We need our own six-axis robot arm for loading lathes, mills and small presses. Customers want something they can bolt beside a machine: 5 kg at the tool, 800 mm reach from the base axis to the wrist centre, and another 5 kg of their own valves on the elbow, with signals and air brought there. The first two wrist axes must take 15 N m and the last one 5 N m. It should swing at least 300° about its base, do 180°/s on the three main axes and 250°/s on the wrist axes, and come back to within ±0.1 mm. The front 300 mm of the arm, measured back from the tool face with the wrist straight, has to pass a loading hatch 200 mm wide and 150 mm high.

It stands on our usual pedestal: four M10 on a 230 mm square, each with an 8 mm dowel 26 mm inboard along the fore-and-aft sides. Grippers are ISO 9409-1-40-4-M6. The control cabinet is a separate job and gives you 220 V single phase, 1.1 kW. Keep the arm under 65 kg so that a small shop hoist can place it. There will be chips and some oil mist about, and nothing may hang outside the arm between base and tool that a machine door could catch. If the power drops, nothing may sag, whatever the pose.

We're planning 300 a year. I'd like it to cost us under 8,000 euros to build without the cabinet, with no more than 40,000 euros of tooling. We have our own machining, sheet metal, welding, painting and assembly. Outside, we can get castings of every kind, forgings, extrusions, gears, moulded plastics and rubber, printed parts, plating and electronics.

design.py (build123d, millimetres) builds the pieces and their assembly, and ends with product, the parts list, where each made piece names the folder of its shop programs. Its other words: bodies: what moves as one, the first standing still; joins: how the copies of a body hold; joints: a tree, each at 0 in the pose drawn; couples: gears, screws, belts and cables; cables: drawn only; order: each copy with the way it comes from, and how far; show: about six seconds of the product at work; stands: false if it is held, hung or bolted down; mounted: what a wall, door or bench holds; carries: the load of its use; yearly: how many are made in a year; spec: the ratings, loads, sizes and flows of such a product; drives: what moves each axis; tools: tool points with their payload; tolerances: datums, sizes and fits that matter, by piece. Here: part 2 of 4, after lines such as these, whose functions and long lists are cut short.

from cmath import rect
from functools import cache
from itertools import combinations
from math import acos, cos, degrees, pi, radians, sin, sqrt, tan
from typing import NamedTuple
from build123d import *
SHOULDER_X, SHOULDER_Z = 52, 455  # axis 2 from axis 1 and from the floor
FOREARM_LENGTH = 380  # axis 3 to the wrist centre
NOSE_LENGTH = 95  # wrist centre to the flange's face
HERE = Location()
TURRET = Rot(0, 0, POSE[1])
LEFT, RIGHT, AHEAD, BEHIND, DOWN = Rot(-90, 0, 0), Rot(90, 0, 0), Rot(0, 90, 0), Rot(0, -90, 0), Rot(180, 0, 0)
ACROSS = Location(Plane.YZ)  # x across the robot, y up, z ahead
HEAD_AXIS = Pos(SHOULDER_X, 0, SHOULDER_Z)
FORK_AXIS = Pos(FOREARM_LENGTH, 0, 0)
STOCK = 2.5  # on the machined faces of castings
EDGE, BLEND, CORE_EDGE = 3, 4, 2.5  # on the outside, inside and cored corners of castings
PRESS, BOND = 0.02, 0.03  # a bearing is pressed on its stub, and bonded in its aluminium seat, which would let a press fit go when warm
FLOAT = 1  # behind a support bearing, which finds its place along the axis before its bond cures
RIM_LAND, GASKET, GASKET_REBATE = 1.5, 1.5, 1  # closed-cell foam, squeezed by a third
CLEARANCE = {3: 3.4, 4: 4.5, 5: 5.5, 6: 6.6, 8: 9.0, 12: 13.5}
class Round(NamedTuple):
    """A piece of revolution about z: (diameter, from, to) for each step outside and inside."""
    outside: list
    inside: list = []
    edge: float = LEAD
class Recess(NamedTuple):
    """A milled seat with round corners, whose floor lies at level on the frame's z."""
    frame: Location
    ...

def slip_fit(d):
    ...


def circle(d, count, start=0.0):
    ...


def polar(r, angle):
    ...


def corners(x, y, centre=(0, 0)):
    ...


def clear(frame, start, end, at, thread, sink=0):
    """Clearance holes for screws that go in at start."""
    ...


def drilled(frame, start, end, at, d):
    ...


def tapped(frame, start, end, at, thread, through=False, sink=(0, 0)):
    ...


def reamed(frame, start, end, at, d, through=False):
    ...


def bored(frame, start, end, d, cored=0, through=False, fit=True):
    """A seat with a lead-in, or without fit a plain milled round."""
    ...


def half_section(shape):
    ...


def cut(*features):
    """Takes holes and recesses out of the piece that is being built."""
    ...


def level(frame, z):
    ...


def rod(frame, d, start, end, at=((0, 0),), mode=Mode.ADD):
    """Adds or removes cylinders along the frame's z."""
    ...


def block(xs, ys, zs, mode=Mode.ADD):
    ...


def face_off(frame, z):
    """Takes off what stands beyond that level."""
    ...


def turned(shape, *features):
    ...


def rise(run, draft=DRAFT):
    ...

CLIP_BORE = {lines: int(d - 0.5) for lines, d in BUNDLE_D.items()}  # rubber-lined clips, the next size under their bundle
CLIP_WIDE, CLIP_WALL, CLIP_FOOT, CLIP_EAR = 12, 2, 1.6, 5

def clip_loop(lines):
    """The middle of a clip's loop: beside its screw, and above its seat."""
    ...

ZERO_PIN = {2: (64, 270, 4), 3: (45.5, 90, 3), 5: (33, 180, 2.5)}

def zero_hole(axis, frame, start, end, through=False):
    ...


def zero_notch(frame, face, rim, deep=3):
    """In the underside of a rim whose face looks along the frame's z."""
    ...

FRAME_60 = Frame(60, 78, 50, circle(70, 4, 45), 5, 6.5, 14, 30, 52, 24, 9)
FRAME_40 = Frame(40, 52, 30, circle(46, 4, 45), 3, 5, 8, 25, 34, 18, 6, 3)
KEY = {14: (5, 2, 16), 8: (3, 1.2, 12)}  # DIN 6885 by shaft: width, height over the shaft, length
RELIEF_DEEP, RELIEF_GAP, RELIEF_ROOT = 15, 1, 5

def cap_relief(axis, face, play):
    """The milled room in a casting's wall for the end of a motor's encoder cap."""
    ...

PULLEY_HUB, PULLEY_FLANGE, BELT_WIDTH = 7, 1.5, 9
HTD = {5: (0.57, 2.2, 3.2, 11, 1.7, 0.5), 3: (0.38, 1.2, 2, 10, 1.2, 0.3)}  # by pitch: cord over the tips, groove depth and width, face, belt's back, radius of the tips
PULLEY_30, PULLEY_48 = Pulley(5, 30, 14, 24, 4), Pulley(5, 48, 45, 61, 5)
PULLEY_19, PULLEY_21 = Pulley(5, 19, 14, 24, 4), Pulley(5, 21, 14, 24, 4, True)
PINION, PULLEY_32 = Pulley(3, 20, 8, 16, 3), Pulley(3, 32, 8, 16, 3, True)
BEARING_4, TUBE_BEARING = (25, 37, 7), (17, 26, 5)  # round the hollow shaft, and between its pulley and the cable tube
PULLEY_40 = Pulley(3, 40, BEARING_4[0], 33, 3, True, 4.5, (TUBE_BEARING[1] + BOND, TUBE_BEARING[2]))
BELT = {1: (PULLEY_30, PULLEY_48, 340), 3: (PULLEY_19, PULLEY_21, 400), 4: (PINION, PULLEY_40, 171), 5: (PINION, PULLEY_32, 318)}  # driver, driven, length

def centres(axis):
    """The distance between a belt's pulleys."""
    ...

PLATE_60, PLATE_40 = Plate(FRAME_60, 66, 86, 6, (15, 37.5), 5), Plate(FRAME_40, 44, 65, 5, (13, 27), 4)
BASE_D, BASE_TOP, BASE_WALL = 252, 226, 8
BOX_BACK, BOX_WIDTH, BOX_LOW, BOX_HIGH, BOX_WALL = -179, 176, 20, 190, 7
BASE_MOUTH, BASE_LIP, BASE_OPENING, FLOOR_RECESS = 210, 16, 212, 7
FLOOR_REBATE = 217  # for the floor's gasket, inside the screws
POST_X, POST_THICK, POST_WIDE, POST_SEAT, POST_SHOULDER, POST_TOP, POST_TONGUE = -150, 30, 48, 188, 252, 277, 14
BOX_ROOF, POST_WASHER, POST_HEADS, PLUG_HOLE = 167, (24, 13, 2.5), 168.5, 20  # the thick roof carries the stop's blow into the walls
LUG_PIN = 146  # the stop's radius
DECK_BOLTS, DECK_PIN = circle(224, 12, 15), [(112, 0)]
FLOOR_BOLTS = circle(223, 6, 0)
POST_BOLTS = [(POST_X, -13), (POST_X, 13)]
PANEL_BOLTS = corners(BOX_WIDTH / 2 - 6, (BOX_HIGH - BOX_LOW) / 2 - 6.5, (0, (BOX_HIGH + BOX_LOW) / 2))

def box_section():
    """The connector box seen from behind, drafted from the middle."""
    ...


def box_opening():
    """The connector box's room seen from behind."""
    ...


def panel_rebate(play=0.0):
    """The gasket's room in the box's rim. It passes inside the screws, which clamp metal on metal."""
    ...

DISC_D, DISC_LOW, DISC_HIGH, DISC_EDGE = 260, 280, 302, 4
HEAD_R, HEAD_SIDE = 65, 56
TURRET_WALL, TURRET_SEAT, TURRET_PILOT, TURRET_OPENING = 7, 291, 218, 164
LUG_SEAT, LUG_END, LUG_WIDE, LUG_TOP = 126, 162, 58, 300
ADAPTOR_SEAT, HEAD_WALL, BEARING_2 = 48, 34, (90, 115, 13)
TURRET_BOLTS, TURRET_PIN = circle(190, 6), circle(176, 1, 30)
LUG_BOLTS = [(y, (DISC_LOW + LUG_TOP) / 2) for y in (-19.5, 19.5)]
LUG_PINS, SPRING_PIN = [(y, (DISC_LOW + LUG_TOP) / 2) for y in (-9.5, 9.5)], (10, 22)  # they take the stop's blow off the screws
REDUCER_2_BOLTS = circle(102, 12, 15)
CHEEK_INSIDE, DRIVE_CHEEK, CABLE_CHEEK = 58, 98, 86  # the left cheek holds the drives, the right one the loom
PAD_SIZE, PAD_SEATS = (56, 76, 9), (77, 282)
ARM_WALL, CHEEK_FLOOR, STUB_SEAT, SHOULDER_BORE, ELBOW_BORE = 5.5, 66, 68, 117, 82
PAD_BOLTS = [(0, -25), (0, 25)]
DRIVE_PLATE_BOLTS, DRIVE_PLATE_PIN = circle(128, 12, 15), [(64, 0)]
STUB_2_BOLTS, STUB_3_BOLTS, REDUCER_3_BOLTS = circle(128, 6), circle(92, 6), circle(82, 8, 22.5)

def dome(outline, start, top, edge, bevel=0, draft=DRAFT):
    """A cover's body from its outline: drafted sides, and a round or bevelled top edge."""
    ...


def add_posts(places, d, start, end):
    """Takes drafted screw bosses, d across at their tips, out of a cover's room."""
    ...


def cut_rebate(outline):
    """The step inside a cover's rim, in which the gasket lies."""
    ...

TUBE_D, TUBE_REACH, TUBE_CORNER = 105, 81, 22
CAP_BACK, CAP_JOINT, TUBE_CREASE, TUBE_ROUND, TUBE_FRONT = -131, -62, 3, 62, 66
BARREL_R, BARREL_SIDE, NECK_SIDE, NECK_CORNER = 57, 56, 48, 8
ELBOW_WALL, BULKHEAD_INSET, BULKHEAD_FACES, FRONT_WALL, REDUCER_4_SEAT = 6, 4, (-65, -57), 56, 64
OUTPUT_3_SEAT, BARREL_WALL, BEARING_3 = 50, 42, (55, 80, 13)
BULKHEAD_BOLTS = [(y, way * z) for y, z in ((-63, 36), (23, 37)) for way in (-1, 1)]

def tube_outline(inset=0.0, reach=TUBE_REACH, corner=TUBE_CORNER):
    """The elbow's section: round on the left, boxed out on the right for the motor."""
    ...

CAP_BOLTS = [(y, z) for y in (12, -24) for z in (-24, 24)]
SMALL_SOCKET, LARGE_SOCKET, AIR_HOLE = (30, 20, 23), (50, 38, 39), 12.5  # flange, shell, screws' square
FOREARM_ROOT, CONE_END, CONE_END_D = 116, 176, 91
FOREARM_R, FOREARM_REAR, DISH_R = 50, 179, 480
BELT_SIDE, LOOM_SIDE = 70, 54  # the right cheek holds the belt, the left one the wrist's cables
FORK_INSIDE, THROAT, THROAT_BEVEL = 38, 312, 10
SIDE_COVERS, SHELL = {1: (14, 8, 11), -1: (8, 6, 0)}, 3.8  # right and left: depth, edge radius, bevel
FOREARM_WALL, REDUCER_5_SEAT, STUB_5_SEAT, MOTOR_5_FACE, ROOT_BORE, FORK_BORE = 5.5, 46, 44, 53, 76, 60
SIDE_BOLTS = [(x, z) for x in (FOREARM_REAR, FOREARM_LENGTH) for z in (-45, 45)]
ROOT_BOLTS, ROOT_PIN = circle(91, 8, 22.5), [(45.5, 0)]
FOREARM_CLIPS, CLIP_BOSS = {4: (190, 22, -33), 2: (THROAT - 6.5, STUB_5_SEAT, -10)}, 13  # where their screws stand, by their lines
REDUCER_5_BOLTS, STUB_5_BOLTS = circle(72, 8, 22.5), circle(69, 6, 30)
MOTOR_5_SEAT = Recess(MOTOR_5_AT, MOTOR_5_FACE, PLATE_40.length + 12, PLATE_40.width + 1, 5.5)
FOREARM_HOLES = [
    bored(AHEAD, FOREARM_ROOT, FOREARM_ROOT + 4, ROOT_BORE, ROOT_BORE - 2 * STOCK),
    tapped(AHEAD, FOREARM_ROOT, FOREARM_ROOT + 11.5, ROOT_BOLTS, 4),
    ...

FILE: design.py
def forearm_outline(inset=0.0, way=1):
    """The forearm seen from the right (way 1) or the left: round ends, a straight belly and a dished top."""
    r, half = FOREARM_R - inset, (FOREARM_LENGTH - FOREARM_REAR) / 2
    lean = 90 - degrees(acos(half / (DISH_R + FOREARM_R)))
    with BuildSketch() as outline:
        with BuildLine():
            tip = CenterArc((FOREARM_LENGTH, 0), r, -90, 180 + lean)
            heel = CenterArc((FOREARM_REAR, 0), r, 90 - lean, 180 + lean)
            TangentArc(tip @ 1, heel @ 0, tangent=tip % 1)
            Line(heel @ 1, tip @ 0)
        make_face()
    return outline.sketch if way > 0 else outline.sketch.rotate(Axis((FOREARM_LENGTH - half, 0, 0), (0, 0, 1)), 180)


@cache
def forearm_blank():
    far, high = FOREARM_LENGTH + FOREARM_R + 4, FOREARM_R + 4
    with BuildPart() as fork:
        with BuildSketch(Plane.XZ):
            side = [(THROAT - rise(25), 25), (THROAT - THROAT_BEVEL, high), (far, high)]
            Polygon((THROAT, 0), *[(x, -z) for x, z in side], *side[::-1], align=None)
        extrude(amount=LOOM_SIDE, both=True)
        with BuildSketch(Plane.YZ):
            wide = FORK_INSIDE + rise(high)
            Polygon((FORK_INSIDE, 0), (wide, high), (-wide, high), (-FORK_INSIDE, 0), (-wide, -high), (wide, -high), align=None)
        extrude(amount=far, mode=Mode.INTERSECT)
        fillet([e for e in fork.edges(Select.NEW) if e.center().X < THROAT + 1 and abs((e @ 0).Z - (e @ 1).Z) > 1], BLEND)
    with BuildPart() as blank:
        with BuildSketch(level(RIGHT, -LOOM_SIDE - STOCK)):
            add(forearm_outline())
        extrude(amount=BELT_SIDE + LOOM_SIDE + 2 * STOCK)
        with Locations(Pos(FOREARM_ROOT - STOCK, 0, 0) * AHEAD):
            Cone(TUBE_D / 2 + 0.3, CONE_END_D / 2, CONE_END - FOREARM_ROOT + STOCK, align=(Align.CENTER, Align.CENTER, Align.MIN))
        fillet(blank.edges(Select.NEW), BLEND)
        add(fork.part, mode=Mode.SUBTRACT)
        fillet(blank.edges(Select.NEW), EDGE)
    return blank.part


@cache
def forearm_room():
    motor_x, far = FOREARM_LENGTH - centres(5), FOREARM_LENGTH + FOREARM_R
    with BuildPart() as room:
        with BuildSketch(level(RIGHT, -LOOM_SIDE - STOCK)):
            add(forearm_outline(FOREARM_WALL))
        extrude(amount=BELT_SIDE + LOOM_SIDE + 2 * STOCK)
        block((THROAT - THROAT_BEVEL - 3, far), (-REDUCER_5_SEAT, STUB_5_SEAT), (-FOREARM_R, FOREARM_R), Mode.SUBTRACT)
        fillet(room.edges(Select.NEW), CORE_EDGE)
        rod(FORK_AXIS * RIGHT, 2 * FOREARM_R - 8, 0, REDUCER_5_SEAT + STOCK, mode=Mode.SUBTRACT)
        rod(FORK_AXIS * LEFT, 2 * FOREARM_R - 8, 0, STUB_5_SEAT + 2, mode=Mode.SUBTRACT)
        for start, end in ((BELT_SIDE - 24, BELT_SIDE + STOCK), (-LOOM_SIDE - STOCK, 14 - LOOM_SIDE)):
            rod(RIGHT, 9, start, end, SIDE_BOLTS, Mode.SUBTRACT)
        for way in (-1, 1):
            block((motor_x - 21, motor_x + 21), (-MOTOR_5_FACE - STOCK, 9 - MOTOR_5_FACE), (way * (FRAME_40.side / 2 + 1.5), way * FOREARM_R), Mode.SUBTRACT)
            fillet(room.edges(Select.NEW), CORE_EDGE)
        rod(FORK_AXIS * RIGHT, 57, FORK_INSIDE + 5, BELT_SIDE)
        rod(FORK_AXIS * LEFT, FORK_BORE - 2 * STOCK, FORK_INSIDE + 5, LOOM_SIDE)
        rod(AHEAD, ROOT_BORE - 2 * STOCK, FOREARM_ROOT - STOCK, CONE_END)
        rod(AHEAD, CONE_END_D - 9, FOREARM_ROOT + 18, CONE_END - 4)
        x, y, z = FOREARM_CLIPS[4]
        with BuildSketch(level(LEFT, y)):
            SlotCenterPoint((x, FOREARM_R), (x, -z), CLIP_BOSS)
        extrude(amount=-CLIP_BOSS, mode=Mode.SUBTRACT)
    return room.part


def make_forearm():
    with BuildPart() as forearm:
        add(forearm_blank())
        add(forearm_room(), mode=Mode.SUBTRACT)
        face_off(BEHIND, -FOREARM_ROOT)
        face_off(RIGHT, BELT_SIDE)
        face_off(LEFT, LOOM_SIDE)
        cut(MOTOR_5_SEAT, *FOREARM_HOLES)
    return forearm.part


SIDE_SCREW_SEAT, NOTCH = 4, 7.5
SCREW_LAND, REBATE_CORNER = 5.6, 2.6
SIDE_SCREWS = clear(HERE, SIDE_SCREW_SEAT, 0, SIDE_BOLTS, 3)


def side_notches(way):
    """The screws' heads lie in notches that open to the cover's edge."""
    return [Recess(Pos(x, z * (1 + 4 / abs(z))), SIDE_SCREW_SEAT, NOTCH, NOTCH + 8, NOTCH / 2 - 0.25, SIDE_COVERS[way][0] - SIDE_SCREW_SEAT) for x, z in SIDE_BOLTS]


def side_rebate(way=1, inset=0.0):
    """The gasket's room. It passes inside the screws, which clamp metal on metal."""
    with BuildSketch() as rebate:
        add(forearm_outline(RIM_LAND + inset, way))
        for x, z in SIDE_BOLTS:
            SlotCenterPoint((x, 1.1 * z), (x, z), SCREW_LAND + 2 * inset, mode=Mode.SUBTRACT)
        fillet([v for v in rebate.vertices() for x, z in SIDE_BOLTS if abs(v.X - x) < SCREW_LAND and 1 < (v.Y - z) * z / abs(z)], REBATE_CORNER - inset)
    return rebate.sketch


@cache
def side_cover_blank(way):
    return dome(forearm_outline(-rise(STOCK), way), -STOCK, *SIDE_COVERS[way])


@cache
def side_cover_room(way):
    depth, edge, bevel = SIDE_COVERS[way]
    with BuildPart() as room:
        add(dome(forearm_outline(SHELL + 1, way), -STOCK, depth - SHELL, edge - SHELL, bevel and bevel - 2))
        add_posts(SIDE_BOLTS, 13, -STOCK, depth)
    return room.part


def side_cover(way):
    with BuildPart() as cover:
        add(side_cover_blank(way))
        add(side_cover_room(way), mode=Mode.SUBTRACT)
        face_off(DOWN, 0)
        cut_rebate(side_rebate(way))
        cut(*side_notches(way), SIDE_SCREWS)
    return cover.part


def make_belt_cover():
    return side_cover(1)


def make_loom_cover():
    return side_cover(-1)


def forearm_gasket_outline():
    with BuildSketch() as outline:
        add(forearm_outline())
        add(forearm_outline(FOREARM_WALL + 0.4), mode=Mode.SUBTRACT)
        with Locations(*SIDE_BOLTS):
            Circle(SCREW_LAND / 2 + 3.6)
        add(side_rebate(inset=0.3), mode=Mode.INTERSECT)
    return outline.sketch


def make_forearm_gasket():
    with BuildPart() as gasket:
        extrude(forearm_gasket_outline(), amount=GASKET)
    return gasket.part


# ---------------------------------------------------------------- wrist

WRIST_D, WRIST_SIDE, WRIST_NECK_D, WRIST_FRONT = 73, 36, 69, 41
OUTPUT_5_SEAT, WRIST_WALL, MOTOR_6_FACE, MOTOR_6_PILOT, BEARING_5 = 30, 24, 40, 56, (45, 58, 7)
ADAPTOR_6_BACK = 37  # its pilot is a rim round the motor's flange
GUIDE_5_FLANGE = 2  # the cable guide's, behind the bearing
GUIDE_5_SEAT = WRIST_SIDE - BEARING_5[2] - FLOAT - GUIDE_5_FLANGE

OUTPUT_5_BOLTS, REDUCER_6_BOLTS = circle(46, 8, 22.5), circle(63, 8, 22.5)
OUTPUT_5_SCREWS = clear(RIGHT, WRIST_WALL, OUTPUT_5_SEAT, OUTPUT_5_BOLTS, 3)
MOTOR_6_RELIEF = cap_relief(6, AHEAD * Pos(0, 0, MOTOR_6_FACE), 2 * RELIEF_GAP)
WRIST_HOLES = [
    bored(RIGHT, WRIST_SIDE, OUTPUT_5_SEAT, 60, 30),
    bored(LEFT, WRIST_SIDE, GUIDE_5_SEAT, BEARING_5[1] + BOND, 49),
    bored(LEFT, GUIDE_5_SEAT, -WRIST_WALL, 53, 30, fit=False),
    zero_hole(5, LEFT, WRIST_SIDE, WRIST_SIDE - 5),
    OUTPUT_5_SCREWS,
    bored(AHEAD, WRIST_FRONT, ADAPTOR_6_BACK - 1, MOTOR_6_PILOT, 40),
    tapped(AHEAD, WRIST_FRONT, WRIST_FRONT - 10, REDUCER_6_BOLTS, 3),
]


@cache
def wrist_blank():
    with BuildPart() as blank:
        rod(LEFT * Rot(0, 0, 180), WRIST_D, -WRIST_SIDE - STOCK, WRIST_SIDE + STOCK)
        rod(AHEAD, WRIST_NECK_D, 0, WRIST_FRONT + STOCK)
        fillet(blank.edges(Select.NEW), EDGE)
    return blank.part


@cache
def wrist_room():
    with BuildPart() as room:
        rod(LEFT, 49, 2 - WRIST_WALL, WRIST_SIDE + STOCK)
        rod(RIGHT, 30, 0, WRIST_SIDE + STOCK)
        with BuildSketch(Plane.YZ):
            RectangleRounded(FRAME_40.side + 3, FRAME_40.side + 3, 6)
        extrude(amount=WRIST_FRONT + STOCK)
    return room.part


def make_wrist_housing():
    with BuildPart() as housing:
        add(wrist_blank())
        add(wrist_room(), mode=Mode.SUBTRACT)
        face_off(AHEAD, WRIST_FRONT)
        face_off(LEFT, WRIST_SIDE)
        face_off(RIGHT, WRIST_SIDE)
        cut(MOTOR_6_RELIEF, *WRIST_HOLES)
    return housing.part


# ---------------------------------------------------------------- axis 1: deck, disc, sleeve, band and stop

DECK_D, DECK_LOW, DECK_TOP, REDUCER_1_SEAT, OUTPUT_1_FACE = 248, 222, 240, 236, 277
REDUCER_1_BOLTS, OUTPUT_1_BOLTS, SLEEVE_BOLTS = circle(132, 12, 15), circle(100, 12), circle(46, 3, 60)
PILLAR_1 = 25
MOTOR_1_AT = Pos(centres(1), 0, DECK_LOW - PILLAR_1 - PLATE_60.thick)
PILLARS_1 = corners(*PLATE_60.slots, (centres(1), 0))
BRACKET_BOLTS = [(62, -15), (62, 15)]
DECK_PLUG = (18, 10)  # diameter, height

DECK = Round([(slip_fit(BASE_MOUTH), DECK_LOW, BASE_TOP), (DECK_D, BASE_TOP, DECK_TOP)], [(100, DECK_LOW, REDUCER_1_SEAT), (142, REDUCER_1_SEAT, DECK_TOP)])
DECK_SCREWS = clear(HERE, DECK_TOP, BASE_TOP, DECK_BOLTS, 6, sink=6.5)
DECK_HOLES = [
    DECK_SCREWS,
    reamed(HERE, DECK_TOP, BASE_TOP, DECK_PIN, 6, True),
    tapped(HERE, REDUCER_1_SEAT, DECK_LOW, REDUCER_1_BOLTS, 5, True),
    drilled(HERE, DECK_TOP, DECK_LOW, TURRET_BOLTS, DECK_PLUG[0]),  # the turret's screws and their driver pass here, then plugs close them
    tapped(HERE, DECK_LOW, DECK_LOW + 9.5, PILLARS_1, 5),
]


def make_deck():
    return turned(DECK, *DECK_HOLES)


def make_deck_plug():
    """A cup that is open below, where pliers can grip it. It lies flush, clear of belt 1's pulley."""
    d, high = DECK_PLUG
    return turned(Round([(d, 0, high)], [(d - 6, 0, high - 3), (0, high - 3, high)], 0.4))


SLEEVE_D = 35
DISC = Round([(slip_fit(TURRET_PILOT), OUTPUT_1_FACE - 2, TURRET_SEAT)], [(115, OUTPUT_1_FACE - 2, OUTPUT_1_FACE), (SLEEVE_D + 0.2, OUTPUT_1_FACE, TURRET_SEAT)])
DISC_SCREWS = clear(HERE, TURRET_SEAT, OUTPUT_1_FACE, OUTPUT_1_BOLTS, 5, sink=5.5)
TURRET_SCREWS = clear(HERE, OUTPUT_1_FACE - 2, TURRET_SEAT, TURRET_BOLTS, 8)
DISC_HOLES = [
    DISC_SCREWS,
    TURRET_SCREWS,
    reamed(HERE, TURRET_SEAT, TURRET_SEAT - 8, TURRET_PIN, 6),
    tapped(HERE, TURRET_SEAT, TURRET_SEAT - 8, SLEEVE_BOLTS, 3),
    tapped(HERE, TURRET_SEAT, TURRET_SEAT - 9.5, BRACKET_BOLTS, 4),
]


def make_turret_disc():
    return turned(DISC, *DISC_HOLES)


SLEEVE = Round([(SLEEVE_D, 200, TURRET_SEAT), (54, TURRET_SEAT, TURRET_SEAT + 3)], [(SLEEVE_D - 3.5, 200, TURRET_SEAT + 3)], 0.4)
SLEEVE_SCREWS = clear(HERE, TURRET_SEAT + 3, TURRET_SEAT, SLEEVE_BOLTS, 3)


def make_cable_sleeve():
    return turned(SLEEVE, SLEEVE_SCREWS)


BAND_THICK, BAND_HEIGHT, BAND_BEND, EAR_GAP, EAR_REACH, EAR_HOLE = 1, 52, 1, 3, 132.4, 129.3
BAND_AT = Rot(0, 0, 4) * Pos(0, 0, BASE_TOP + 0.5)
EAR_SCREWS = drilled(RIGHT, EAR_GAP / 2 + BAND_THICK, -EAR_GAP / 2 - BAND_THICK, [(EAR_HOLE, z) for z in (9, 31)], CLEARANCE[3])


def make_band():
    outer = DECK_D / 2 + BAND_THICK
    with BuildPart() as band:
        with BuildSketch() as plan:
            Circle(outer)
            Rectangle(EAR_REACH, EAR_GAP + 2 * BAND_THICK, align=(Align.MIN, Align.CENTER))
            fillet(plan.vertices().filter_by_position(Axis.X, outer - 1, outer + 1), BAND_BEND)
            Circle(DECK_D / 2, mode=Mode.SUBTRACT)
            Rectangle(EAR_REACH, EAR_GAP, align=(Align.MIN, Align.CENTER), mode=Mode.SUBTRACT)
            fillet(plan.vertices().filter_by_position(Axis.X, DECK_D / 2 - 1, DECK_D / 2 + 0.1), BAND_BEND + BAND_THICK)
        extrude(amount=BAND_HEIGHT)
        cut(EAR_SCREWS)
    return band.part


POST_EDGE, LUG_EDGE, ZERO_1_PIN = 1, 1, 6
POST_HOLES = [tapped(HERE, POST_SEAT, POST_SEAT + 21, POST_BOLTS, 12), reamed(HERE, POST_TOP, POST_TOP - 12, [(-LUG_PIN, 0)], ZERO_1_PIN)]  # a pin through the rear lug sets the zero of axis 1


def post_outline():
    with BuildSketch() as outline:
        with Locations((POST_X, 0)):
            SlotOverall(POST_WIDE, POST_THICK, rotation=90)
    return outline.sketch


def make_stop_post():
    with BuildPart() as post:
        with BuildSketch(Plane.XY.offset(POST_SEAT)):
            add(post_outline())
        extrude(amount=POST_TOP - POST_SEAT)
        for way in (-1, 1):
            block((POST_X - POST_THICK, POST_X + POST_THICK), (way * POST_TONGUE / 2, way * POST_WIDE), (POST_SHOULDER, POST_TOP), Mode.SUBTRACT)
        chamfer(post.edges().group_by(Axis.Z)[-1], POST_EDGE)
        cut(*POST_HOLES)
    return post.part


def make_post_washer():
    """ISO 7089."""
    outside, bore, thick = POST_WASHER
    return turned(Round([(outside, 0, thick)], [(bore, 0, thick)], 0))


def make_blanking_plug():
    wall = BOX_WALL + 1
    return turned(Round([(PLUG_HOLE + 3, -1.5, 0), (PLUG_HOLE, 0, wall), (PLUG_HOLE + 2, wall, wall + 1.5)], [(0, -1.5, 0), (PLUG_HOLE - 4, 0, wall + 1.5)], 0.4))


LUG_SCREWS = clear(ACROSS, LUG_END, LUG_SEAT, LUG_BOLTS, 6, sink=18)
STOP_PIN, STOP_PIN_SEAT, LUG_PIN_SEAT = (16, 40), 15, 10
LUG_HOLES = [
    LUG_SCREWS,
    drilled(ACROSS, LUG_SEAT, LUG_SEAT + LUG_PIN_SEAT, LUG_PINS, SPRING_PIN[0])._replace(through=False),
    reamed(HERE, LUG_TOP, DISC_LOW + STOP_PIN_SEAT, [(LUG_PIN, 0)], ZERO_1_PIN, True),
    bored(Pos(LUG_PIN, 0), DISC_LOW, DISC_LOW + STOP_PIN_SEAT, STOP_PIN[0] - PRESS),
]


def lug_outline():
    with BuildSketch() as outline:
        with Locations((LUG_SEAT, 0)):
            Rectangle(LUG_END, LUG_WIDE, align=(Align.MIN, Align.CENTER))
        Circle(LUG_END, mode=Mode.INTERSECT)
    return outline.sketch


def make_lug():
    with BuildPart() as lug:
        with BuildSketch(Plane.XY.offset(DISC_LOW)):
            add(lug_outline())
        extrude(amount=LUG_TOP - DISC_LOW)
        chamfer(lug.edges().filter_by(Plane.XY), LUG_EDGE)
        cut(*LUG_HOLES)
    return lug.part


def make_spring_pin():
    """ISO 8752, drawn without its slit"""
    d, length = SPRING_PIN
    return turned(Round([(d, 0, length)], [(0.6 * d, 0, length)]))


BUFFER_HEIGHT = STOP_PIN[1] - STOP_PIN_SEAT
BUFFER = Round([(26, 0, BUFFER_HEIGHT)], [(STOP_PIN[0] + 0.1, 0, BUFFER_HEIGHT)])
BUFFER_AT = TURRET * Pos(LUG_PIN, 0, DISC_LOW - BUFFER_HEIGHT)


def make_buffer():
    return turned(BUFFER)


# ---------------------------------------------------------------- connector panel, battery shelf and loom clips

PANEL_THICK, FLOOR_THICK, SHEET, SHEET_BEND = 3, 2, 2, 2
POWER_PLUG, ENCODER_PLUG, USER_PLUG, AIR_INLET = (36, 79), (-36, 79), (-35, 147), (40, 147)  # across, up
EARTH_BOLT = [(0, 40)]
SHELF_TOP, SHELF_WIDE, SHELF_DEEP, SHELF_LEG = 110, 136, 68, 18
SHELF_BOLTS = [(y, SHELF_TOP + 11) for y in (-62, 4, 62)]
PANEL_FACE = BOX_BACK - PANEL_THICK
PANEL_SCREWS = clear(ACROSS, PANEL_FACE, BOX_BACK, PANEL_BOLTS, 4)


def socket_bolts(socket, centre=(0, 0)):
    return corners(socket[2] / 2, socket[2] / 2, centre)


SHELF_STUDS, EARTH_STUD = drilled(ACROSS, PANEL_FACE, BOX_BACK, SHELF_BOLTS, 3), drilled(ACROSS, PANEL_FACE, BOX_BACK, EARTH_BOLT, 4)  # for clinch studs, flush outside
PANEL_HOLES = [
    tapped(ACROSS, PANEL_FACE, BOX_BACK, socket_bolts(LARGE_SOCKET, POWER_PLUG) + socket_bolts(LARGE_SOCKET, ENCODER_PLUG) + socket_bolts(SMALL_SOCKET, USER_PLUG), 3, True),
    SHELF_STUDS,
    EARTH_STUD,
]


def panel_outline():
    with BuildSketch() as outline:
        add(box_section())
        for at, d in (([POWER_PLUG, ENCODER_PLUG], LARGE_SOCKET[1] + 0.5), ([USER_PLUG], SMALL_SOCKET[1] + 0.5), ([AIR_INLET], AIR_HOLE), (PANEL_BOLTS, CLEARANCE[4])):
            with Locations(*at):
                Circle(d / 2, mode=Mode.SUBTRACT)
    return outline.sketch


def make_panel():
    with BuildPart() as panel:
        with BuildSketch(level(ACROSS, PANEL_FACE)):
            add(panel_outline())
        extrude(amount=PANEL_THICK)
        cut(*PANEL_HOLES)
    return panel.part


FLOOR_CLIP = (-62, -clip_loop(12)[0])
FLOOR_CLIP_AT = Pos(*FLOOR_CLIP, FLOOR_RECESS) * Rot(0, 0, 90)
CLINCH = {3: (4.2, 6.3, 1.5), 4: (5.4, 7.9, 2)}  # shank, body, height
FLOOR_SCREWS = clear(HERE, FLOOR_RECESS - FLOOR_THICK, FLOOR_RECESS, FLOOR_BOLTS, 4)


def floor_outline():
    with BuildSketch() as outline:
        Circle(116.5)
        for at, d in ((FLOOR_BOLTS, CLEARANCE[4]), ([FLOOR_CLIP], CLINCH[4][0])):
            with Locations(*at):
                Circle(d / 2, mode=Mode.SUBTRACT)
    return outline.sketch


def make_floor_cover():
    with BuildPart() as cover:
        with BuildSketch(Plane.XY.offset(FLOOR_RECESS - FLOOR_THICK)):
            add(floor_outline())
        extrude(amount=FLOOR_THICK)
    return cover.part


def panel_gasket_outline():
    with BuildSketch() as outline:
        add(panel_rebate(0.4))
        add(box_opening(), mode=Mode.SUBTRACT)
    return outline.sketch


def make_panel_gasket():
    with BuildPart() as gasket:
        with BuildSketch(level(ACROSS, BOX_BACK + GASKET_REBATE - GASKET)):
            add(panel_gasket_outline())
        extrude(amount=GASKET)
    return gasket.part


def floor_gasket_outline():
    """It reaches 2 mm into the opening, so that it is wide enough to handle."""
    with BuildSketch() as outline:
        Circle(FLOOR_REBATE / 2 - 0.3)
        Circle(BASE_OPENING / 2 - 2, mode=Mode.SUBTRACT)
    return outline.sketch


def make_floor_gasket():
    with BuildPart() as gasket:
        with BuildSketch(Plane.XY.offset(FLOOR_RECESS + GASKET_REBATE - GASKET)):
            add(floor_gasket_outline())
        extrude(amount=GASKET)
    return gasket.part


class Angle(NamedTuple):
    """A bent bracket: its foot lies on z = 0 toward +x, its leg stands on x = 0. Holes are (diameter, places), as (x, y) in the foot and (z, y) in the leg."""
    foot: float
    leg: float
    wide: float
    foot_holes: list
    leg_holes: list


def bent_angle(angle):
    with BuildPart() as piece:
        with BuildSketch(Plane.XZ) as section:
            Polygon((0, 0), (angle.foot, 0), (angle.foot, SHEET), (SHEET, SHEET), (SHEET, angle.leg), (0, angle.leg), align=None)
            fillet(section.vertices().sort_by_distance((SHEET, SHEET))[0], SHEET_BEND)
            fillet(section.vertices().sort_by_distance((0, 0))[0], SHEET_BEND + SHEET)
        extrude(amount=angle.wide / 2, both=True)
        cut(*[drilled(HERE, SHEET, 0, at, d) for d, at in angle.foot_holes])
        cut(*[drilled(ACROSS, SHEET, 0, [(y, z) for z, y in at], d) for d, at in angle.leg_holes])
    return piece.part


SHELF_AT = Pos(BOX_BACK, 0, SHELF_TOP - SHEET)
BOARD_SIZE, BOARD_THICK, BOARD_HOLE, BOARD_LIFT, BOARD_PLACE = (44, 56), 1.6, 3.2, 5, (42, 36)
BOARD_BOLTS = corners(BOARD_SIZE[0] / 2 - 4, BOARD_SIZE[1] / 2 - 4)
CELL_PLUGS, BACKUP_PLUG = [(-6, -21), (6, -21)], (14, 2)
CELL_D, CELL_LONG, CELLS_PLACE, HOLDER_SPAN = 14.5, 50, (38, -32), 44  # two ER14505 cells
SHELF_POSTS = [(BOARD_PLACE[0] + x, BOARD_PLACE[1] + y) for x, y in BOARD_BOLTS]
HOLDER_NUTS = [(CELLS_PLACE[0], CELLS_PLACE[1] + way * HOLDER_SPAN / 2) for way in (-1, 1)]
SHELF = Angle(SHELF_DEEP, SHELF_LEG + SHEET, SHELF_WIDE, [(CLINCH[3][0], SHELF_POSTS + HOLDER_NUTS)], [(CLEARANCE[3], [(z - SHELF_TOP + SHEET, y) for y, z in SHELF_BOLTS])])
BOARD_AT = SHELF_AT * Pos(*BOARD_PLACE, SHEET + BOARD_LIFT + 1)
HOLDER_AT = SHELF_AT * Pos(*CELLS_PLACE, SHEET)


def make_battery_shelf():
    return bent_angle(SHELF)


def make_battery_board():
    with BuildPart() as board:
        with BuildSketch():
            Rectangle(*BOARD_SIZE)
            with Locations(*BOARD_BOLTS):
                Circle(BOARD_HOLE / 2, mode=Mode.SUBTRACT)
        extrude(amount=BOARD_THICK)
    return board.part


HOLDER_WALL, HOLDER_EAR = 2, 3
HOLDER_SCREWS = clear(HERE, HOLDER_EAR, 0, [(0, -HOLDER_SPAN / 2), (0, HOLDER_SPAN / 2)], 3)


def make_cell_holder():
    long, wide = CELL_LONG + 0.6, 2 * CELL_D + 0.6
    with BuildPart() as holder:
        with BuildSketch():
            RectangleRounded(long + 2 * HOLDER_WALL, wide + 2 * HOLDER_WALL, HOLDER_WALL)
        extrude(amount=CELL_D + 0.3 + HOLDER_WALL)
        with BuildSketch():
            RectangleRounded(14, HOLDER_SPAN + 10, 4)
        extrude(amount=HOLDER_EAR)
        Box(long, wide, CELL_D + 0.3, align=(Align.CENTER, Align.CENTER, Align.MIN), mode=Mode.SUBTRACT)
        for y in (-CELL_D / 2, CELL_D / 2):  # notches for the leads
            block((0, long), (y - 2.5, y + 2.5), (0, CELL_D - 3), Mode.SUBTRACT)
        cut(HOLDER_SCREWS)
    return holder.part


def make_cell():
    return turned(Round([(CELL_D, 0, CELL_LONG)]))


# The turret's clip stands under motor 2, where a driver reaches its screw through the bearing's seat.
BRACKET_PLACE, BRACKET_WIDE, TURRET_CLIP, TURRET_CLIP_LEAN = (50, 28), 40, (SHOULDER_X - 13, SHOULDER_Z - 47), 24  # the clip's screw: x, z
BRACKET_AT = TURRET * Pos(*BRACKET_PLACE, TURRET_SEAT) * Rot(0, 0, -90)
TURRET_CLIP_AT = TURRET * Pos(TURRET_CLIP[0], BRACKET_PLACE[1] - SHEET, TURRET_CLIP[1]) * RIGHT * Rot(0, 0, 180 + TURRET_CLIP_LEAN)
BRACKET = Angle(BRACKET_PLACE[1] + 23, TURRET_CLIP[1] - TURRET_SEAT + 7, BRACKET_WIDE, [(CLEARANCE[4], [(BRACKET_PLACE[1] - y, x - BRACKET_PLACE[0]) for x, y in BRACKET_BOLTS])],
                [(CLINCH[4][0], [(TURRET_CLIP[1] - TURRET_SEAT, TURRET_CLIP[0] - BRACKET_PLACE[0])])])
CLIP_SCREW = clear(HERE, CLIP_FOOT, 0, [(0, 0)], 4)


def make_loom_bracket():
    return bent_angle(BRACKET)


def make_clip(lines):
    """A P-clip, DIN 3016, whose screw draws it shut on lines that run along y. Band and rubber are drawn as one"""
    beside, above = clip_loop(lines)
    with BuildPart() as clip:
        with BuildSketch(Plane.XZ):
            with Locations((-CLIP_EAR, 0)):
                Rectangle(CLIP_EAR + beside, CLIP_FOOT, align=Align.MIN)
            with Locations((beside, above)):
                Circle(above - 0.1)
                Circle(CLIP_BORE[lines] / 2, mode=Mode.SUBTRACT)
        extrude(amount=CLIP_WIDE / 2, both=True)
        cut(CLIP_SCREW)
    return clip.part


# ---------------------------------------------------------------- axes 2, 3 and 5: adaptor, drive plate, stubs, cable guides and pads

MOTOR_2_FACE, OUTPUT_2_FACE = 42, 99
OUTPUT_2_BOLTS = circle(54, 8, 22.5)
O_RING, O_RING_GROOVE = {2: 87, 6: 36}, (2, 1.15)  # bore by axis, for a cord of 1.5; the groove's width and depth
ADAPTOR_2 = Round([(slip_fit(86), MOTOR_2_FACE, ADAPTOR_SEAT), (slip_fit(115), ADAPTOR_SEAT, HEAD_SIDE), (slip_fit(84), HEAD_SIDE, HEAD_SIDE + 2)],
                  [(FRAME_60.spigot, MOTOR_2_FACE, MOTOR_2_FACE + 3.5), (24, MOTOR_2_FACE + 3.5, HEAD_SIDE + 2)])
GUIDE_BOLTS, GUIDE_PILLAR = circle(70, 4, -90)[:2], 110  # two spacers lie along motor 2, below and in front
GUIDE_PILLAR_HOLES = tapped(HERE, MOTOR_2_FACE, MOTOR_2_FACE + 8, [(x, -z) for x, z in GUIDE_BOLTS], 4)
ADAPTOR_2_HOLES = [clear(HERE, HEAD_SIDE, ADAPTOR_SEAT, REDUCER_2_BOLTS, 5), tapped(HERE, MOTOR_2_FACE, MOTOR_2_FACE + 11, FRAME_60.bolts, 5), GUIDE_PILLAR_HOLES]


def groove_d(axis):
    return O_RING[axis] + 1.5


def adaptor(shape, holes, axis, face):
    """Closes a cup unit's grease room with an O-ring. The motor's flange is bedded in liquid sealant, which isn't drawn"""
    wide, deep = O_RING_GROOVE
    with BuildPart() as piece:
        revolve(half_section(shape), Axis.Z)
        with BuildSketch(Plane.XY.offset(face)):
            Circle((groove_d(axis) + wide) / 2)
            Circle((groove_d(axis) - wide) / 2, mode=Mode.SUBTRACT)
        extrude(amount=-deep, mode=Mode.SUBTRACT)
        cut(*holes)
    return piece.part


def make_shoulder_adaptor():
    return adaptor(ADAPTOR_2, ADAPTOR_2_HOLES, 2, HEAD_SIDE)


DRIVE_PLATE = Round([(slip_fit(SHOULDER_BORE), DRIVE_CHEEK - 4, DRIVE_CHEEK), (137.5, DRIVE_CHEEK, DRIVE_CHEEK + 5), (112, DRIVE_CHEEK + 5, DRIVE_CHEEK + 10)],
                    [(106, DRIVE_CHEEK - 4, OUTPUT_2_FACE - 2), (70, OUTPUT_2_FACE - 2, OUTPUT_2_FACE), (30, OUTPUT_2_FACE, DRIVE_CHEEK + 10)])

DRIVE_RIM_SCREWS = clear(HERE, DRIVE_CHEEK + 5, DRIVE_CHEEK, DRIVE_PLATE_BOLTS, 5)
OUTPUT_2_SCREWS = clear(HERE, DRIVE_CHEEK + 10, OUTPUT_2_FACE, OUTPUT_2_BOLTS, 8)
DRIVE_PLATE_HOLES = [DRIVE_RIM_SCREWS, OUTPUT_2_SCREWS, reamed(HERE, DRIVE_CHEEK + 5, DRIVE_CHEEK, DRIVE_PLATE_PIN, 5, True)]


def make_drive_plate():
    return turned(DRIVE_PLATE, *DRIVE_PLATE_HOLES)


def stub(bearing, face, pilot, seat, flange, thick, bore):
    """A hollow pin on a cheek, for the bearing that lies flush in the inner link's face."""
    shoulder = face + 3
    return Round([(bearing[0] + PRESS, face - bearing[2], face), (bearing[0] + 4, face, shoulder), (slip_fit(pilot), shoulder, seat), (flange, seat, seat + thick)], [(bore, face - bearing[2], seat + thick)])


STUB_2, STUB_2_SCREWS = stub(BEARING_2, HEAD_SIDE, SHOULDER_BORE, STUB_SEAT, 137.5, 7, 84), clear(HERE, STUB_SEAT + 7, STUB_SEAT, STUB_2_BOLTS, 5)
STUB_3, STUB_3_SCREWS = stub(BEARING_3, BARREL_SIDE, ELBOW_BORE, STUB_SEAT, 100, 7, 47), clear(HERE, STUB_SEAT + 7, STUB_SEAT, STUB_3_BOLTS, 4)
STUB_5, STUB_5_SCREWS = stub(BEARING_5, WRIST_SIDE, FORK_BORE, STUB_5_SEAT, 78, 5, 38), clear(HERE, STUB_5_SEAT + 5, STUB_5_SEAT, STUB_5_BOLTS, 3, sink=3.2)


def jacking(axis, screws, thread):
    """Threads between a stub's screws, which draw it out with its bearing."""
    r, angle, _ = ZERO_PIN[axis]
    return tapped(HERE, screws.level, screws.level - screws.depth, circle(2 * r, len(screws.at), angle), thread, True)


JACKING = {2: jacking(2, STUB_2_SCREWS, 6), 3: jacking(3, STUB_3_SCREWS, 5), 5: jacking(5, STUB_5_SCREWS, 4)}


def make_shoulder_stub():
    return turned(STUB_2, STUB_2_SCREWS, JACKING[2])


def make_elbow_stub():
    return turned(STUB_3, STUB_3_SCREWS, JACKING[3])


def make_wrist_stub():
    return turned(STUB_5, STUB_5_SCREWS, JACKING[5])


# The shoulder's guide stands still with the turret. Its sleeve lines the turning stub; outside, the loom is tied to a saddle and winds round the hub like a clock spring.
GUIDE_2_BORE, GUIDE_2_HUB, GUIDE_2_FLOOR, GUIDE_2_WINDOW = 79, 57, (77, 80), (105, 109)  # the loom's window: first angle and sweep
GUIDE_2 = Round([(GUIDE_2_BORE + 3.5, 41, GUIDE_2_FLOOR[0]), (116, *GUIDE_2_FLOOR), (GUIDE_2_HUB, GUIDE_2_FLOOR[1], 101)],
                [(GUIDE_2_BORE, 41, GUIDE_2_FLOOR[0]), (FRAME_60.cap + 0.6, GUIDE_2_FLOOR[0], 101)], 0.4)
GUIDE_2_AT = TURRET * HEAD_AXIS * RIGHT
GUIDE_SCREWS = clear(HERE, GUIDE_2_FLOOR[1], GUIDE_PILLAR - MOTOR_2_FACE, GUIDE_BOLTS, 4, sink=4.5)
SADDLE, SADDLE_PLACE, TUNNEL, TIE = (8, 12, 3.5), (39, 78), (5.6, 1.7), (4.8, 1.2)  # across, along and high; radius and angle; width and height; width and thickness
SADDLE_AT = Rot(0, 0, SADDLE_PLACE[1]) * Pos(SADDLE_PLACE[0], 0, GUIDE_2_FLOOR[1])


def make_shoulder_guide():
    (low, high), inner, outer = GUIDE_2_FLOOR, GUIDE_2_HUB / 2 + 0.5, GUIDE_2_BORE / 2 - 0.1
    with BuildPart() as guide:
        revolve(half_section(GUIDE_2), Axis.Z)
        with BuildSketch(Plane.XY.offset(low)):
            with PolarLocations(FRAME_60.side / 2 + 0.4, len(GUIDE_BOLTS), -90, 180):
                Rectangle((GUIDE_2_BORE - FRAME_60.side) / 2, 12, align=(Align.MIN, Align.CENTER))
        extrude(amount=GUIDE_PILLAR - MOTOR_2_FACE - low)
        with BuildSketch(Plane.XZ.rotated((0, 0, GUIDE_2_WINDOW[0]))):
            Polygon((inner, low), (outer, low), (outer + high - low, high), (inner, high), align=None)
        revolve(axis=Axis.Z, revolution_arc=GUIDE_2_WINDOW[1], mode=Mode.SUBTRACT)
        with Locations(SADDLE_AT):
            Box(*SADDLE, align=(Align.CENTER, Align.CENTER, Align.MIN))
            Box(SADDLE[0], *TUNNEL, align=(Align.CENTER, Align.CENTER, Align.MIN), mode=Mode.SUBTRACT)
        cut(GUIDE_SCREWS)
    return guide.part


def make_cable_tie():
    """Drawn tight round the saddle and the loom, without its head"""
    with BuildSketch() as held:
        with Locations((0, TUNNEL[1])):
            Rectangle(SADDLE[0], SADDLE[2] - TUNNEL[1], align=(Align.CENTER, Align.MIN))
        with Locations((0, SADDLE[2] + CLIP_BORE[10] / 2)):
            Circle(CLIP_BORE[10] / 2)
        make_hull()
    with BuildPart() as tie:
        with BuildSketch(Plane.XZ):
            add(held.sketch)
            offset(amount=TIE[1])
            add(held.sketch, mode=Mode.SUBTRACT)
        extrude(amount=TIE[0] / 2, both=True)
    return tie.part


# The wrist's guide turns with the wrist. Motor 6's cables rise in it, are pressed into a groove in its end, and wind round it like a clock spring.
GUIDE_5_HUB, GUIDE_5_END, GUIDE_5_CHORD = 36, (STUB_5_SEAT + 5, 56.5), 11  # its end keeps clear of the cover's cast skin
GROOVE_WIDE, GROOVE_BEND, GROOVE_START, GROOVE_EXIT = 3.8, 13, -142, -22  # it grips the 4 mm cables, and leaves along the hub
WOUND_5 = GUIDE_5_HUB / 2 + 2.2
GROOVE_CENTRE = polar(WOUND_5 - GROOVE_BEND, GROOVE_EXIT)
GUIDE_5 = Round([(BEARING_5[1] - 0.3, GUIDE_5_SEAT, GUIDE_5_SEAT + GUIDE_5_FLANGE), (GUIDE_5_HUB, GUIDE_5_SEAT + GUIDE_5_FLANGE, GUIDE_5_END[1])], [(GUIDE_5_HUB - 3, GUIDE_5_SEAT, GUIDE_5_END[1])], 0.3)


def make_wrist_guide():
    low, high = GUIDE_5_END
    with BuildPart() as guide:
        revolve(half_section(GUIDE_5), Axis.Z)
        with BuildSketch(Plane.XY.offset(low)):
            Circle(GUIDE_5_HUB / 2 - 1)
            split(bisect_by=Plane.XZ.offset(GUIDE_5_CHORD))
        extrude(amount=high - low)
        with BuildSketch(Plane.XY.offset(low)):
            SlotArc(CenterArc(GROOVE_CENTRE, GROOVE_BEND, GROOVE_START - 15, GROOVE_EXIT - GROOVE_START + 15, mode=Mode.PRIVATE), GROOVE_WIDE)
        extrude(amount=high - low, mode=Mode.SUBTRACT)
    return guide.part


PAD_SLEEVE = Round([(6, 0, 3.7), (8.8, 3.7, 4.5)], [(4.3, 0, 4.5)], 0)  # a flanged compression limiter
PAD_SCREWS = clear(HERE, PAD_SLEEVE.inside[0][2], 0, PAD_BOLTS, 4)
PAD_HOLES = drilled(HERE, PAD_SIZE[2], 0, PAD_BOLTS, PAD_SLEEVE.outside[0][0])._replace(sink=(9, PAD_SIZE[2] - PAD_SLEEVE.outside[0][2]))


def pad_outline():
    with BuildSketch() as outline:
        RectangleRounded(*PAD_SIZE[:2], 7)
    return outline.sketch


def make_stop_pad():
    with BuildPart() as pad:
        extrude(pad_outline(), amount=PAD_SIZE[2])
        cut(PAD_HOLES)
    return pad.part


HORNS, HORN_GAP = (14.1, 11.2), 36  # the heights in front and behind, at which the elbow's neck meets the pad just past the range
HORN_STEPS = [Recess(Pos(-PAD_SIZE[0] / 2, 0), HORNS[1], PAD_SIZE[0], PAD_SIZE[1] + 12, 4.5, HORNS[0] - HORNS[1]), Recess(HERE, PAD_SIZE[2], HORN_GAP, PAD_SIZE[1] + 12, 4.5, HORNS[0] - PAD_SIZE[2])]


def make_elbow_pad():
    with BuildPart() as pad:
        extrude(pad_outline(), amount=HORNS[0])
        cut(*HORN_STEPS, PAD_HOLES)
    return pad.part


def make_pad_sleeve():
    return turned(PAD_SLEEVE)


# ---------------------------------------------------------------- axis 4: bulkhead, hollow shaft, collar and rings

COLLAR_END, ROLL_FLANGE_END, REDUCER_4_END, OUTPUT_4_FACE = 96, 107, 90, 99
SHAFT_4_END, SHAFT_4_BORE, INPUT_4 = -77.5, 19, (25, 46)
OUTPUT_4_BOLTS = circle(50, 8, 22.5)
TUBE_HUB, TUBE_HUB_END, TUBE_BORE = 26, 129, 15.6
TUBE_4, TUBE_JOURNAL = (TUBE_BEARING[0], 0.5, -86, TUBE_HUB_END - 3), 12  # diameter, wall, from, to; the length that is ground for its bearing
LOOM_Y, LOOM_HOLE, MOTOR_4_TRAVEL, FINGER_HOLE = 36, 16, 3, (5, 19, -33.5)  # the window at motor 4's plugs: travel, width, height
MOTOR_4_AT = Pos(BULKHEAD_FACES[1], -centres(4), 0) * BEHIND
MOTOR_4_RELIEF = cap_relief(4, MOTOR_4_AT, MOTOR_4_TRAVEL + RELIEF_GAP)  # in the elbow housing's taper
MOTOR_4_BOLTS = [(y - centres(4), z) for y, z in FRAME_40.bolts]
PILLAR_BOLTS = [(y, -z) for y, z in CAP_BOLTS]
BULKHEAD_SCREWS = clear(HERE, *BULKHEAD_FACES, BULKHEAD_BOLTS, 4)
BULKHEAD_HOLES = [
    BULKHEAD_SCREWS,
    bored(HERE, BULKHEAD_FACES[1], BULKHEAD_FACES[1] - BEARING_4[2], BEARING_4[1] + BOND),
    bored(HERE, BULKHEAD_FACES[1] - BEARING_4[2], BULKHEAD_FACES[0], BEARING_4[1] - 3, through=True, fit=False),
    tapped(HERE, *BULKHEAD_FACES[::-1], PILLAR_BOLTS, 4, True),
    bored(Pos(LOOM_Y, 0), *BULKHEAD_FACES[::-1], LOOM_HOLE, through=True, fit=False),
]


def bulkhead_outline():
    with BuildSketch() as outline:
        add(tube_outline(BULKHEAD_INSET + 0.05))
        with Locations((-centres(4), 0)):
            SlotCenterToCenter(MOTOR_4_TRAVEL, FRAME_40.spigot + 0.2, mode=Mode.SUBTRACT)
        with Locations(*MOTOR_4_BOLTS):
            SlotCenterToCenter(MOTOR_4_TRAVEL, CLEARANCE[3], mode=Mode.SUBTRACT)
        with Locations((-centres(4), FINGER_HOLE[2])):
            SlotCenterToCenter(*FINGER_HOLE[:2], mode=Mode.SUBTRACT)
    return outline.sketch


def make_bulkhead():
    with BuildPart() as bulkhead:
        with BuildSketch(Plane.XY.offset(BULKHEAD_FACES[0])):
            add(bulkhead_outline())
        extrude(amount=BULKHEAD_FACES[1] - BULKHEAD_FACES[0])
        cut(*BULKHEAD_HOLES)
    return bulkhead.part


HOLLOW_SHAFT = Round([(BEARING_4[0] - BOND, SHAFT_4_END, BULKHEAD_FACES[1]), (BEARING_4[0] + 3, BULKHEAD_FACES[1], INPUT_4[1] - 4), (33, INPUT_4[1] - 4, INPUT_4[1] + 14)],
                     [(SHAFT_4_BORE, SHAFT_4_END, INPUT_4[1]), (INPUT_4[0], INPUT_4[1], INPUT_4[1] + 14)], 0.3)
HOLLOW_SHAFT_SCREWS = [tapped(Pos(0, 0, INPUT_4[1] + 7) * Rot(0, 0, a) * AHEAD, 33 / 2, INPUT_4[0] / 2 - 1, [(0, 0)], 4, True) for a in (90, 180)]


def make_hollow_shaft():
    return turned(HOLLOW_SHAFT, *HOLLOW_SHAFT_SCREWS)


def make_cable_tube():
    d, wall, start, end = TUBE_4
    return turned(Round([(d - 2 * BOND, start, start + TUBE_JOURNAL), (d, start + TUBE_JOURNAL, end)], [(d - 2 * wall, start, end)], 0))


def make_tube_mouth():
    """Bonded over the cable tube's rear end, which lies at z = 0."""
    return turned(Round([(TUBE_4[0] + 3.5, -2.2, 1.5)], [(TUBE_4[0], -2.2, 0), (TUBE_BORE, 0, 1.5)], 0.2))


def make_bulkhead_grommet():
    rear, front = BULKHEAD_FACES
    return turned(Round([(LOOM_HOLE + 3, rear - 1.5, rear), (LOOM_HOLE, rear, front), (LOOM_HOLE + 3, front, front + 1.5)], [(CLIP_BORE[6], rear - 1.5, front + 1.5)], 0.4))


COLLAR_START, COLLAR_BORE, COLLAR_SLIT, COLLAR_BOLT = TUBE_FRONT + 0.2, 80, 0.25, 46
COLLAR_STATIONS, COLLAR_EDGE = (74, 88), 0.8
COLLAR_SCREWS = clear(LEFT, 8, COLLAR_SLIT, [(-COLLAR_BOLT, -z) for z in COLLAR_STATIONS], 3)
# The screws' pockets open to the side, which leaves no feather edge
COLLAR_POCKETS = [Recess(LEFT * Pos(-COLLAR_BOLT - 4, -z), COLLAR_SCREWS.level, 14.5, 6.5, 3.2, 23) for z in COLLAR_STATIONS]
COLLAR_SET_SCREW = tapped(LEFT, TUBE_D / 2, COLLAR_BORE / 2 - 1, [(0, -COLLAR_STATIONS[1])], 4, True, (7, 3))
COLLAR_HOLES = [COLLAR_SCREWS, COLLAR_SET_SCREW, tapped(LEFT, COLLAR_SLIT, 9.5, [(COLLAR_BOLT, -z) for z in COLLAR_STATIONS], 3)]


def collar_outline():
    with BuildSketch() as outline:
        Circle(TUBE_D / 2)
        Circle(COLLAR_BORE / 2, mode=Mode.SUBTRACT)
        split(bisect_by=Plane.XZ.offset(-COLLAR_SLIT), keep=Keep.BOTTOM)
    return outline.sketch


def make_collar_half():
    with BuildPart() as half:
        with BuildSketch(Plane.XY.offset(COLLAR_START)):
            add(collar_outline())
        extrude(amount=COLLAR_END - COLLAR_START)
        chamfer(half.edges().filter_by(GeomType.CIRCLE).group_by(SortBy.RADIUS)[-1], COLLAR_EDGE)
        cut(*COLLAR_POCKETS, *COLLAR_HOLES)
    return half.part


RING_BORE = 70
ROLL_FLANGE = Round([(TUBE_D, COLLAR_END + 0.5, ROLL_FLANGE_END), (slip_fit(RING_BORE), ROLL_FLANGE_END, ROLL_FLANGE_END + 2), (TUBE_HUB, ROLL_FLANGE_END + 2, TUBE_HUB_END)],
                    [(60, COLLAR_END + 0.5, OUTPUT_4_FACE), (TUBE_4[0] + 0.15, OUTPUT_4_FACE, TUBE_4[3]), (TUBE_BORE, TUBE_4[3], TUBE_HUB_END)], 0.3)
OUTPUT_4_SCREWS = clear(HERE, ROLL_FLANGE_END + 2, OUTPUT_4_FACE, OUTPUT_4_BOLTS, 4)
ROOT_SCREWS = clear(HERE, COLLAR_END + 0.5, ROLL_FLANGE_END, ROOT_BOLTS, 4, sink=4.5)
ROLL_STOP_R, ROLL_STOP, ROLL_STOP_SEAT = 35, (5, 12), 6.5  # a pin in the reducer and one in the flange meet just past the range, and spare the cables
ROLL_FLANGE_HOLES = [OUTPUT_4_SCREWS, ROOT_SCREWS, reamed(HERE, COLLAR_END + 0.5, ROLL_FLANGE_END, ROOT_PIN, 4, True),
                     reamed(HERE, COLLAR_END + 0.5, COLLAR_END + 1 + ROLL_STOP_SEAT, [(-ROLL_STOP_R, 0)], ROLL_STOP[0] - PRESS)]
ROLL_NOTCH = zero_notch(DOWN, -COLLAR_END - 0.5, TUBE_D / 2)
ROLL_RING = Round([(TUBE_D, ROLL_FLANGE_END, FOREARM_ROOT), (slip_fit(ROOT_BORE), FOREARM_ROOT, FOREARM_ROOT + 3)], [(RING_BORE, ROLL_FLANGE_END, FOREARM_ROOT + 3)], 0.3)
ROLL_RING_HOLES = [clear(HERE, ROLL_FLANGE_END, FOREARM_ROOT, ROOT_BOLTS + ROOT_PIN, 4)]


def make_roll_flange():
    return turned(ROLL_FLANGE, ROLL_NOTCH, *ROLL_FLANGE_HOLES)


def make_roll_ring():
    return turned(ROLL_RING, *ROLL_RING_HOLES)


# ---------------------------------------------------------------- axis 6: adaptor and tool flange

REDUCER_6_SEAT, NOSE_RING, NOSE_END, OUTPUT_6_FACE = 46, 55.5, 84, 86
ADAPTOR_6 = Round([(slip_fit(MOTOR_6_PILOT), ADAPTOR_6_BACK, WRIST_FRONT), (70, WRIST_FRONT, REDUCER_6_SEAT), (slip_fit(34), REDUCER_6_SEAT, REDUCER_6_SEAT + 2)],
                  [(FRAME_40.across_corners + 1, ADAPTOR_6_BACK, MOTOR_6_FACE), (FRAME_40.spigot, MOTOR_6_FACE, MOTOR_6_FACE + 3), (14, MOTOR_6_FACE + 3, REDUCER_6_SEAT + 2)], 0.3)
ADAPTOR_6_HOLES = [clear(HERE, REDUCER_6_SEAT, WRIST_FRONT, REDUCER_6_BOLTS, 3), tapped(HERE, REDUCER_6_SEAT, MOTOR_6_FACE, FRAME_40.bolts, 3, True)]


def make_wrist_adaptor():
    return adaptor(ADAPTOR_6, ADAPTOR_6_HOLES, 6, REDUCER_6_SEAT)


# ISO 9409-1-40-4-M6: spigot 50 h8, recess 25 H7, four M6 on 40, pin hole 6 H7
TOOL_CIRCLE = 40
OUTPUT_6_BOLTS = circle(TOOL_CIRCLE, 4)[1:]
TOOL_FLANGE = Round([(slip_fit(20), OUTPUT_6_FACE - 2, OUTPUT_6_FACE), (50, OUTPUT_6_FACE, NOSE_LENGTH)], [(0, OUTPUT_6_FACE - 2, NOSE_LENGTH - 6), (25, NOSE_LENGTH - 6, NOSE_LENGTH)], 0.6)
OUTPUT_6_SCREWS = clear(HERE, NOSE_LENGTH, OUTPUT_6_FACE, OUTPUT_6_BOLTS, 4, sink=4.4)._replace(sink=(7.5, 4.4))
TOOL_FLANGE_HOLES = [OUTPUT_6_SCREWS, tapped(HERE, NOSE_LENGTH, OUTPUT_6_FACE, circle(TOOL_CIRCLE, 4, 45), 6, True), reamed(HERE, NOSE_LENGTH, OUTPUT_6_FACE, circle(TOOL_CIRCLE, 1), 6, True)]
TOOL_DOWEL, TOOL_DOWEL_SEAT = (6, 10), 7  # it stands in the back of the tool's pin hole and clocks the flange
NOSE_NOTCH_AT = Rot(0, 0, 22.5)
TOOL_NOTCH = zero_notch(NOSE_NOTCH_AT * DOWN, -OUTPUT_6_FACE, TOOL_FLANGE.outside[-1][0] / 2)


def make_tool_flange():
    return turned(TOOL_FLANGE, TOOL_NOTCH, *TOOL_FLANGE_HOLES)


# ---------------------------------------------------------------- motor plates, pulleys and belts


def plate_outline(plate):
    with BuildSketch() as outline:
        RectangleRounded(plate.length, plate.width, 5)
        with Locations(*corners(*plate.slots)):
            SlotCenterToCenter(plate.travel, CLEARANCE[plate.thread], mode=Mode.SUBTRACT)
    return outline.sketch


def motor_plate(plate):
    with BuildPart() as piece:
        extrude(plate_outline(plate), amount=plate.thick)
        cut(*plate.holes)
    return piece.part


def make_large_motor_plate():
    return motor_plate(PLATE_60)


def make_small_motor_plate():
    return motor_plate(PLATE_40)


def keyway_depth(shaft):
    return shaft / 2 + KEY[shaft][1] + 0.2


def toothed(pulley):
    """A pulley for an HTD belt (ISO 13050, H3M or H5M). Each groove is one arc between rounded tips"""
    _, deep, wide, face, _, tip_round = HTD[pulley.pitch]
    with BuildSketch() as teeth:
        Circle(pulley.tip / 2)
        with PolarLocations(pulley.tip / 2 - deep + wide / 2, pulley.teeth):
            Circle(wide / 2, mode=Mode.SUBTRACT)
        fillet(teeth.vertices(), tip_round)
    with BuildPart() as piece:
        revolve(half_section(pulley.blank), Axis.Z)
        with BuildSketch(Plane.XY.offset(pulley.face[0])):
            Circle(pulley.tip / 2 + 1)
            add(teeth.sketch, mode=Mode.SUBTRACT)
        extrude(amount=face, mode=Mode.SUBTRACT)
        if pulley.bore in KEY:
            key = KEY[pulley.bore][0]
            block((0, keyway_depth(pulley.bore)), (-key / 2, key / 2), (0, pulley.face[1] + PULLEY_FLANGE), Mode.SUBTRACT)
        cut(*pulley.set_screws)
    return piece.part


def make_base_motor_pulley():
    return toothed(PULLEY_30)


def make_base_pulley():
    return toothed(PULLEY_48)


def make_elbow_motor_pulley():
    return toothed(PULLEY_19)


def make_elbow_pulley():
    return toothed(PULLEY_21)


def make_small_motor_pulley():
    return toothed(PINION)


def make_roll_pulley():
    return toothed(PULLEY_40)


def make_wrist_pulley():
    return toothed(PULLEY_32)


def make_belt(axis):
    """The motor's pulley at the origin and the other along +x. Drawn without its teeth"""
    small, large, _ = BELT[axis]
    span = centres(axis)
    lean = degrees(acos((small.tip - large.tip) / 2 / span))
    with BuildPart() as belt:
        for out, mode in ((HTD[small.pitch][4], Mode.ADD), (0, Mode.SUBTRACT)):
            with BuildSketch():
                with BuildLine():
                    near = CenterArc((0, 0), small.tip / 2 + out, lean, 360 - 2 * lean)
                    far = CenterArc((span, 0), large.tip / 2 + out, -lean, 2 * lean)
                    Line(near @ 1, far @ 0)
                    Line(far @ 1, near @ 0)
                make_face()
            extrude(amount=BELT_WIDTH / 2, both=True, mode=mode)
    return belt.part


# ---------------------------------------------------------------- bought motors and reducers

SOCKET_SIZE = 7
SOCKETS = {1: (48, -1), 2: (107, 1), 3: (48, -1), 4: (16, -1)}  # on the body: how far behind the motor's face, and which way along its axis they look
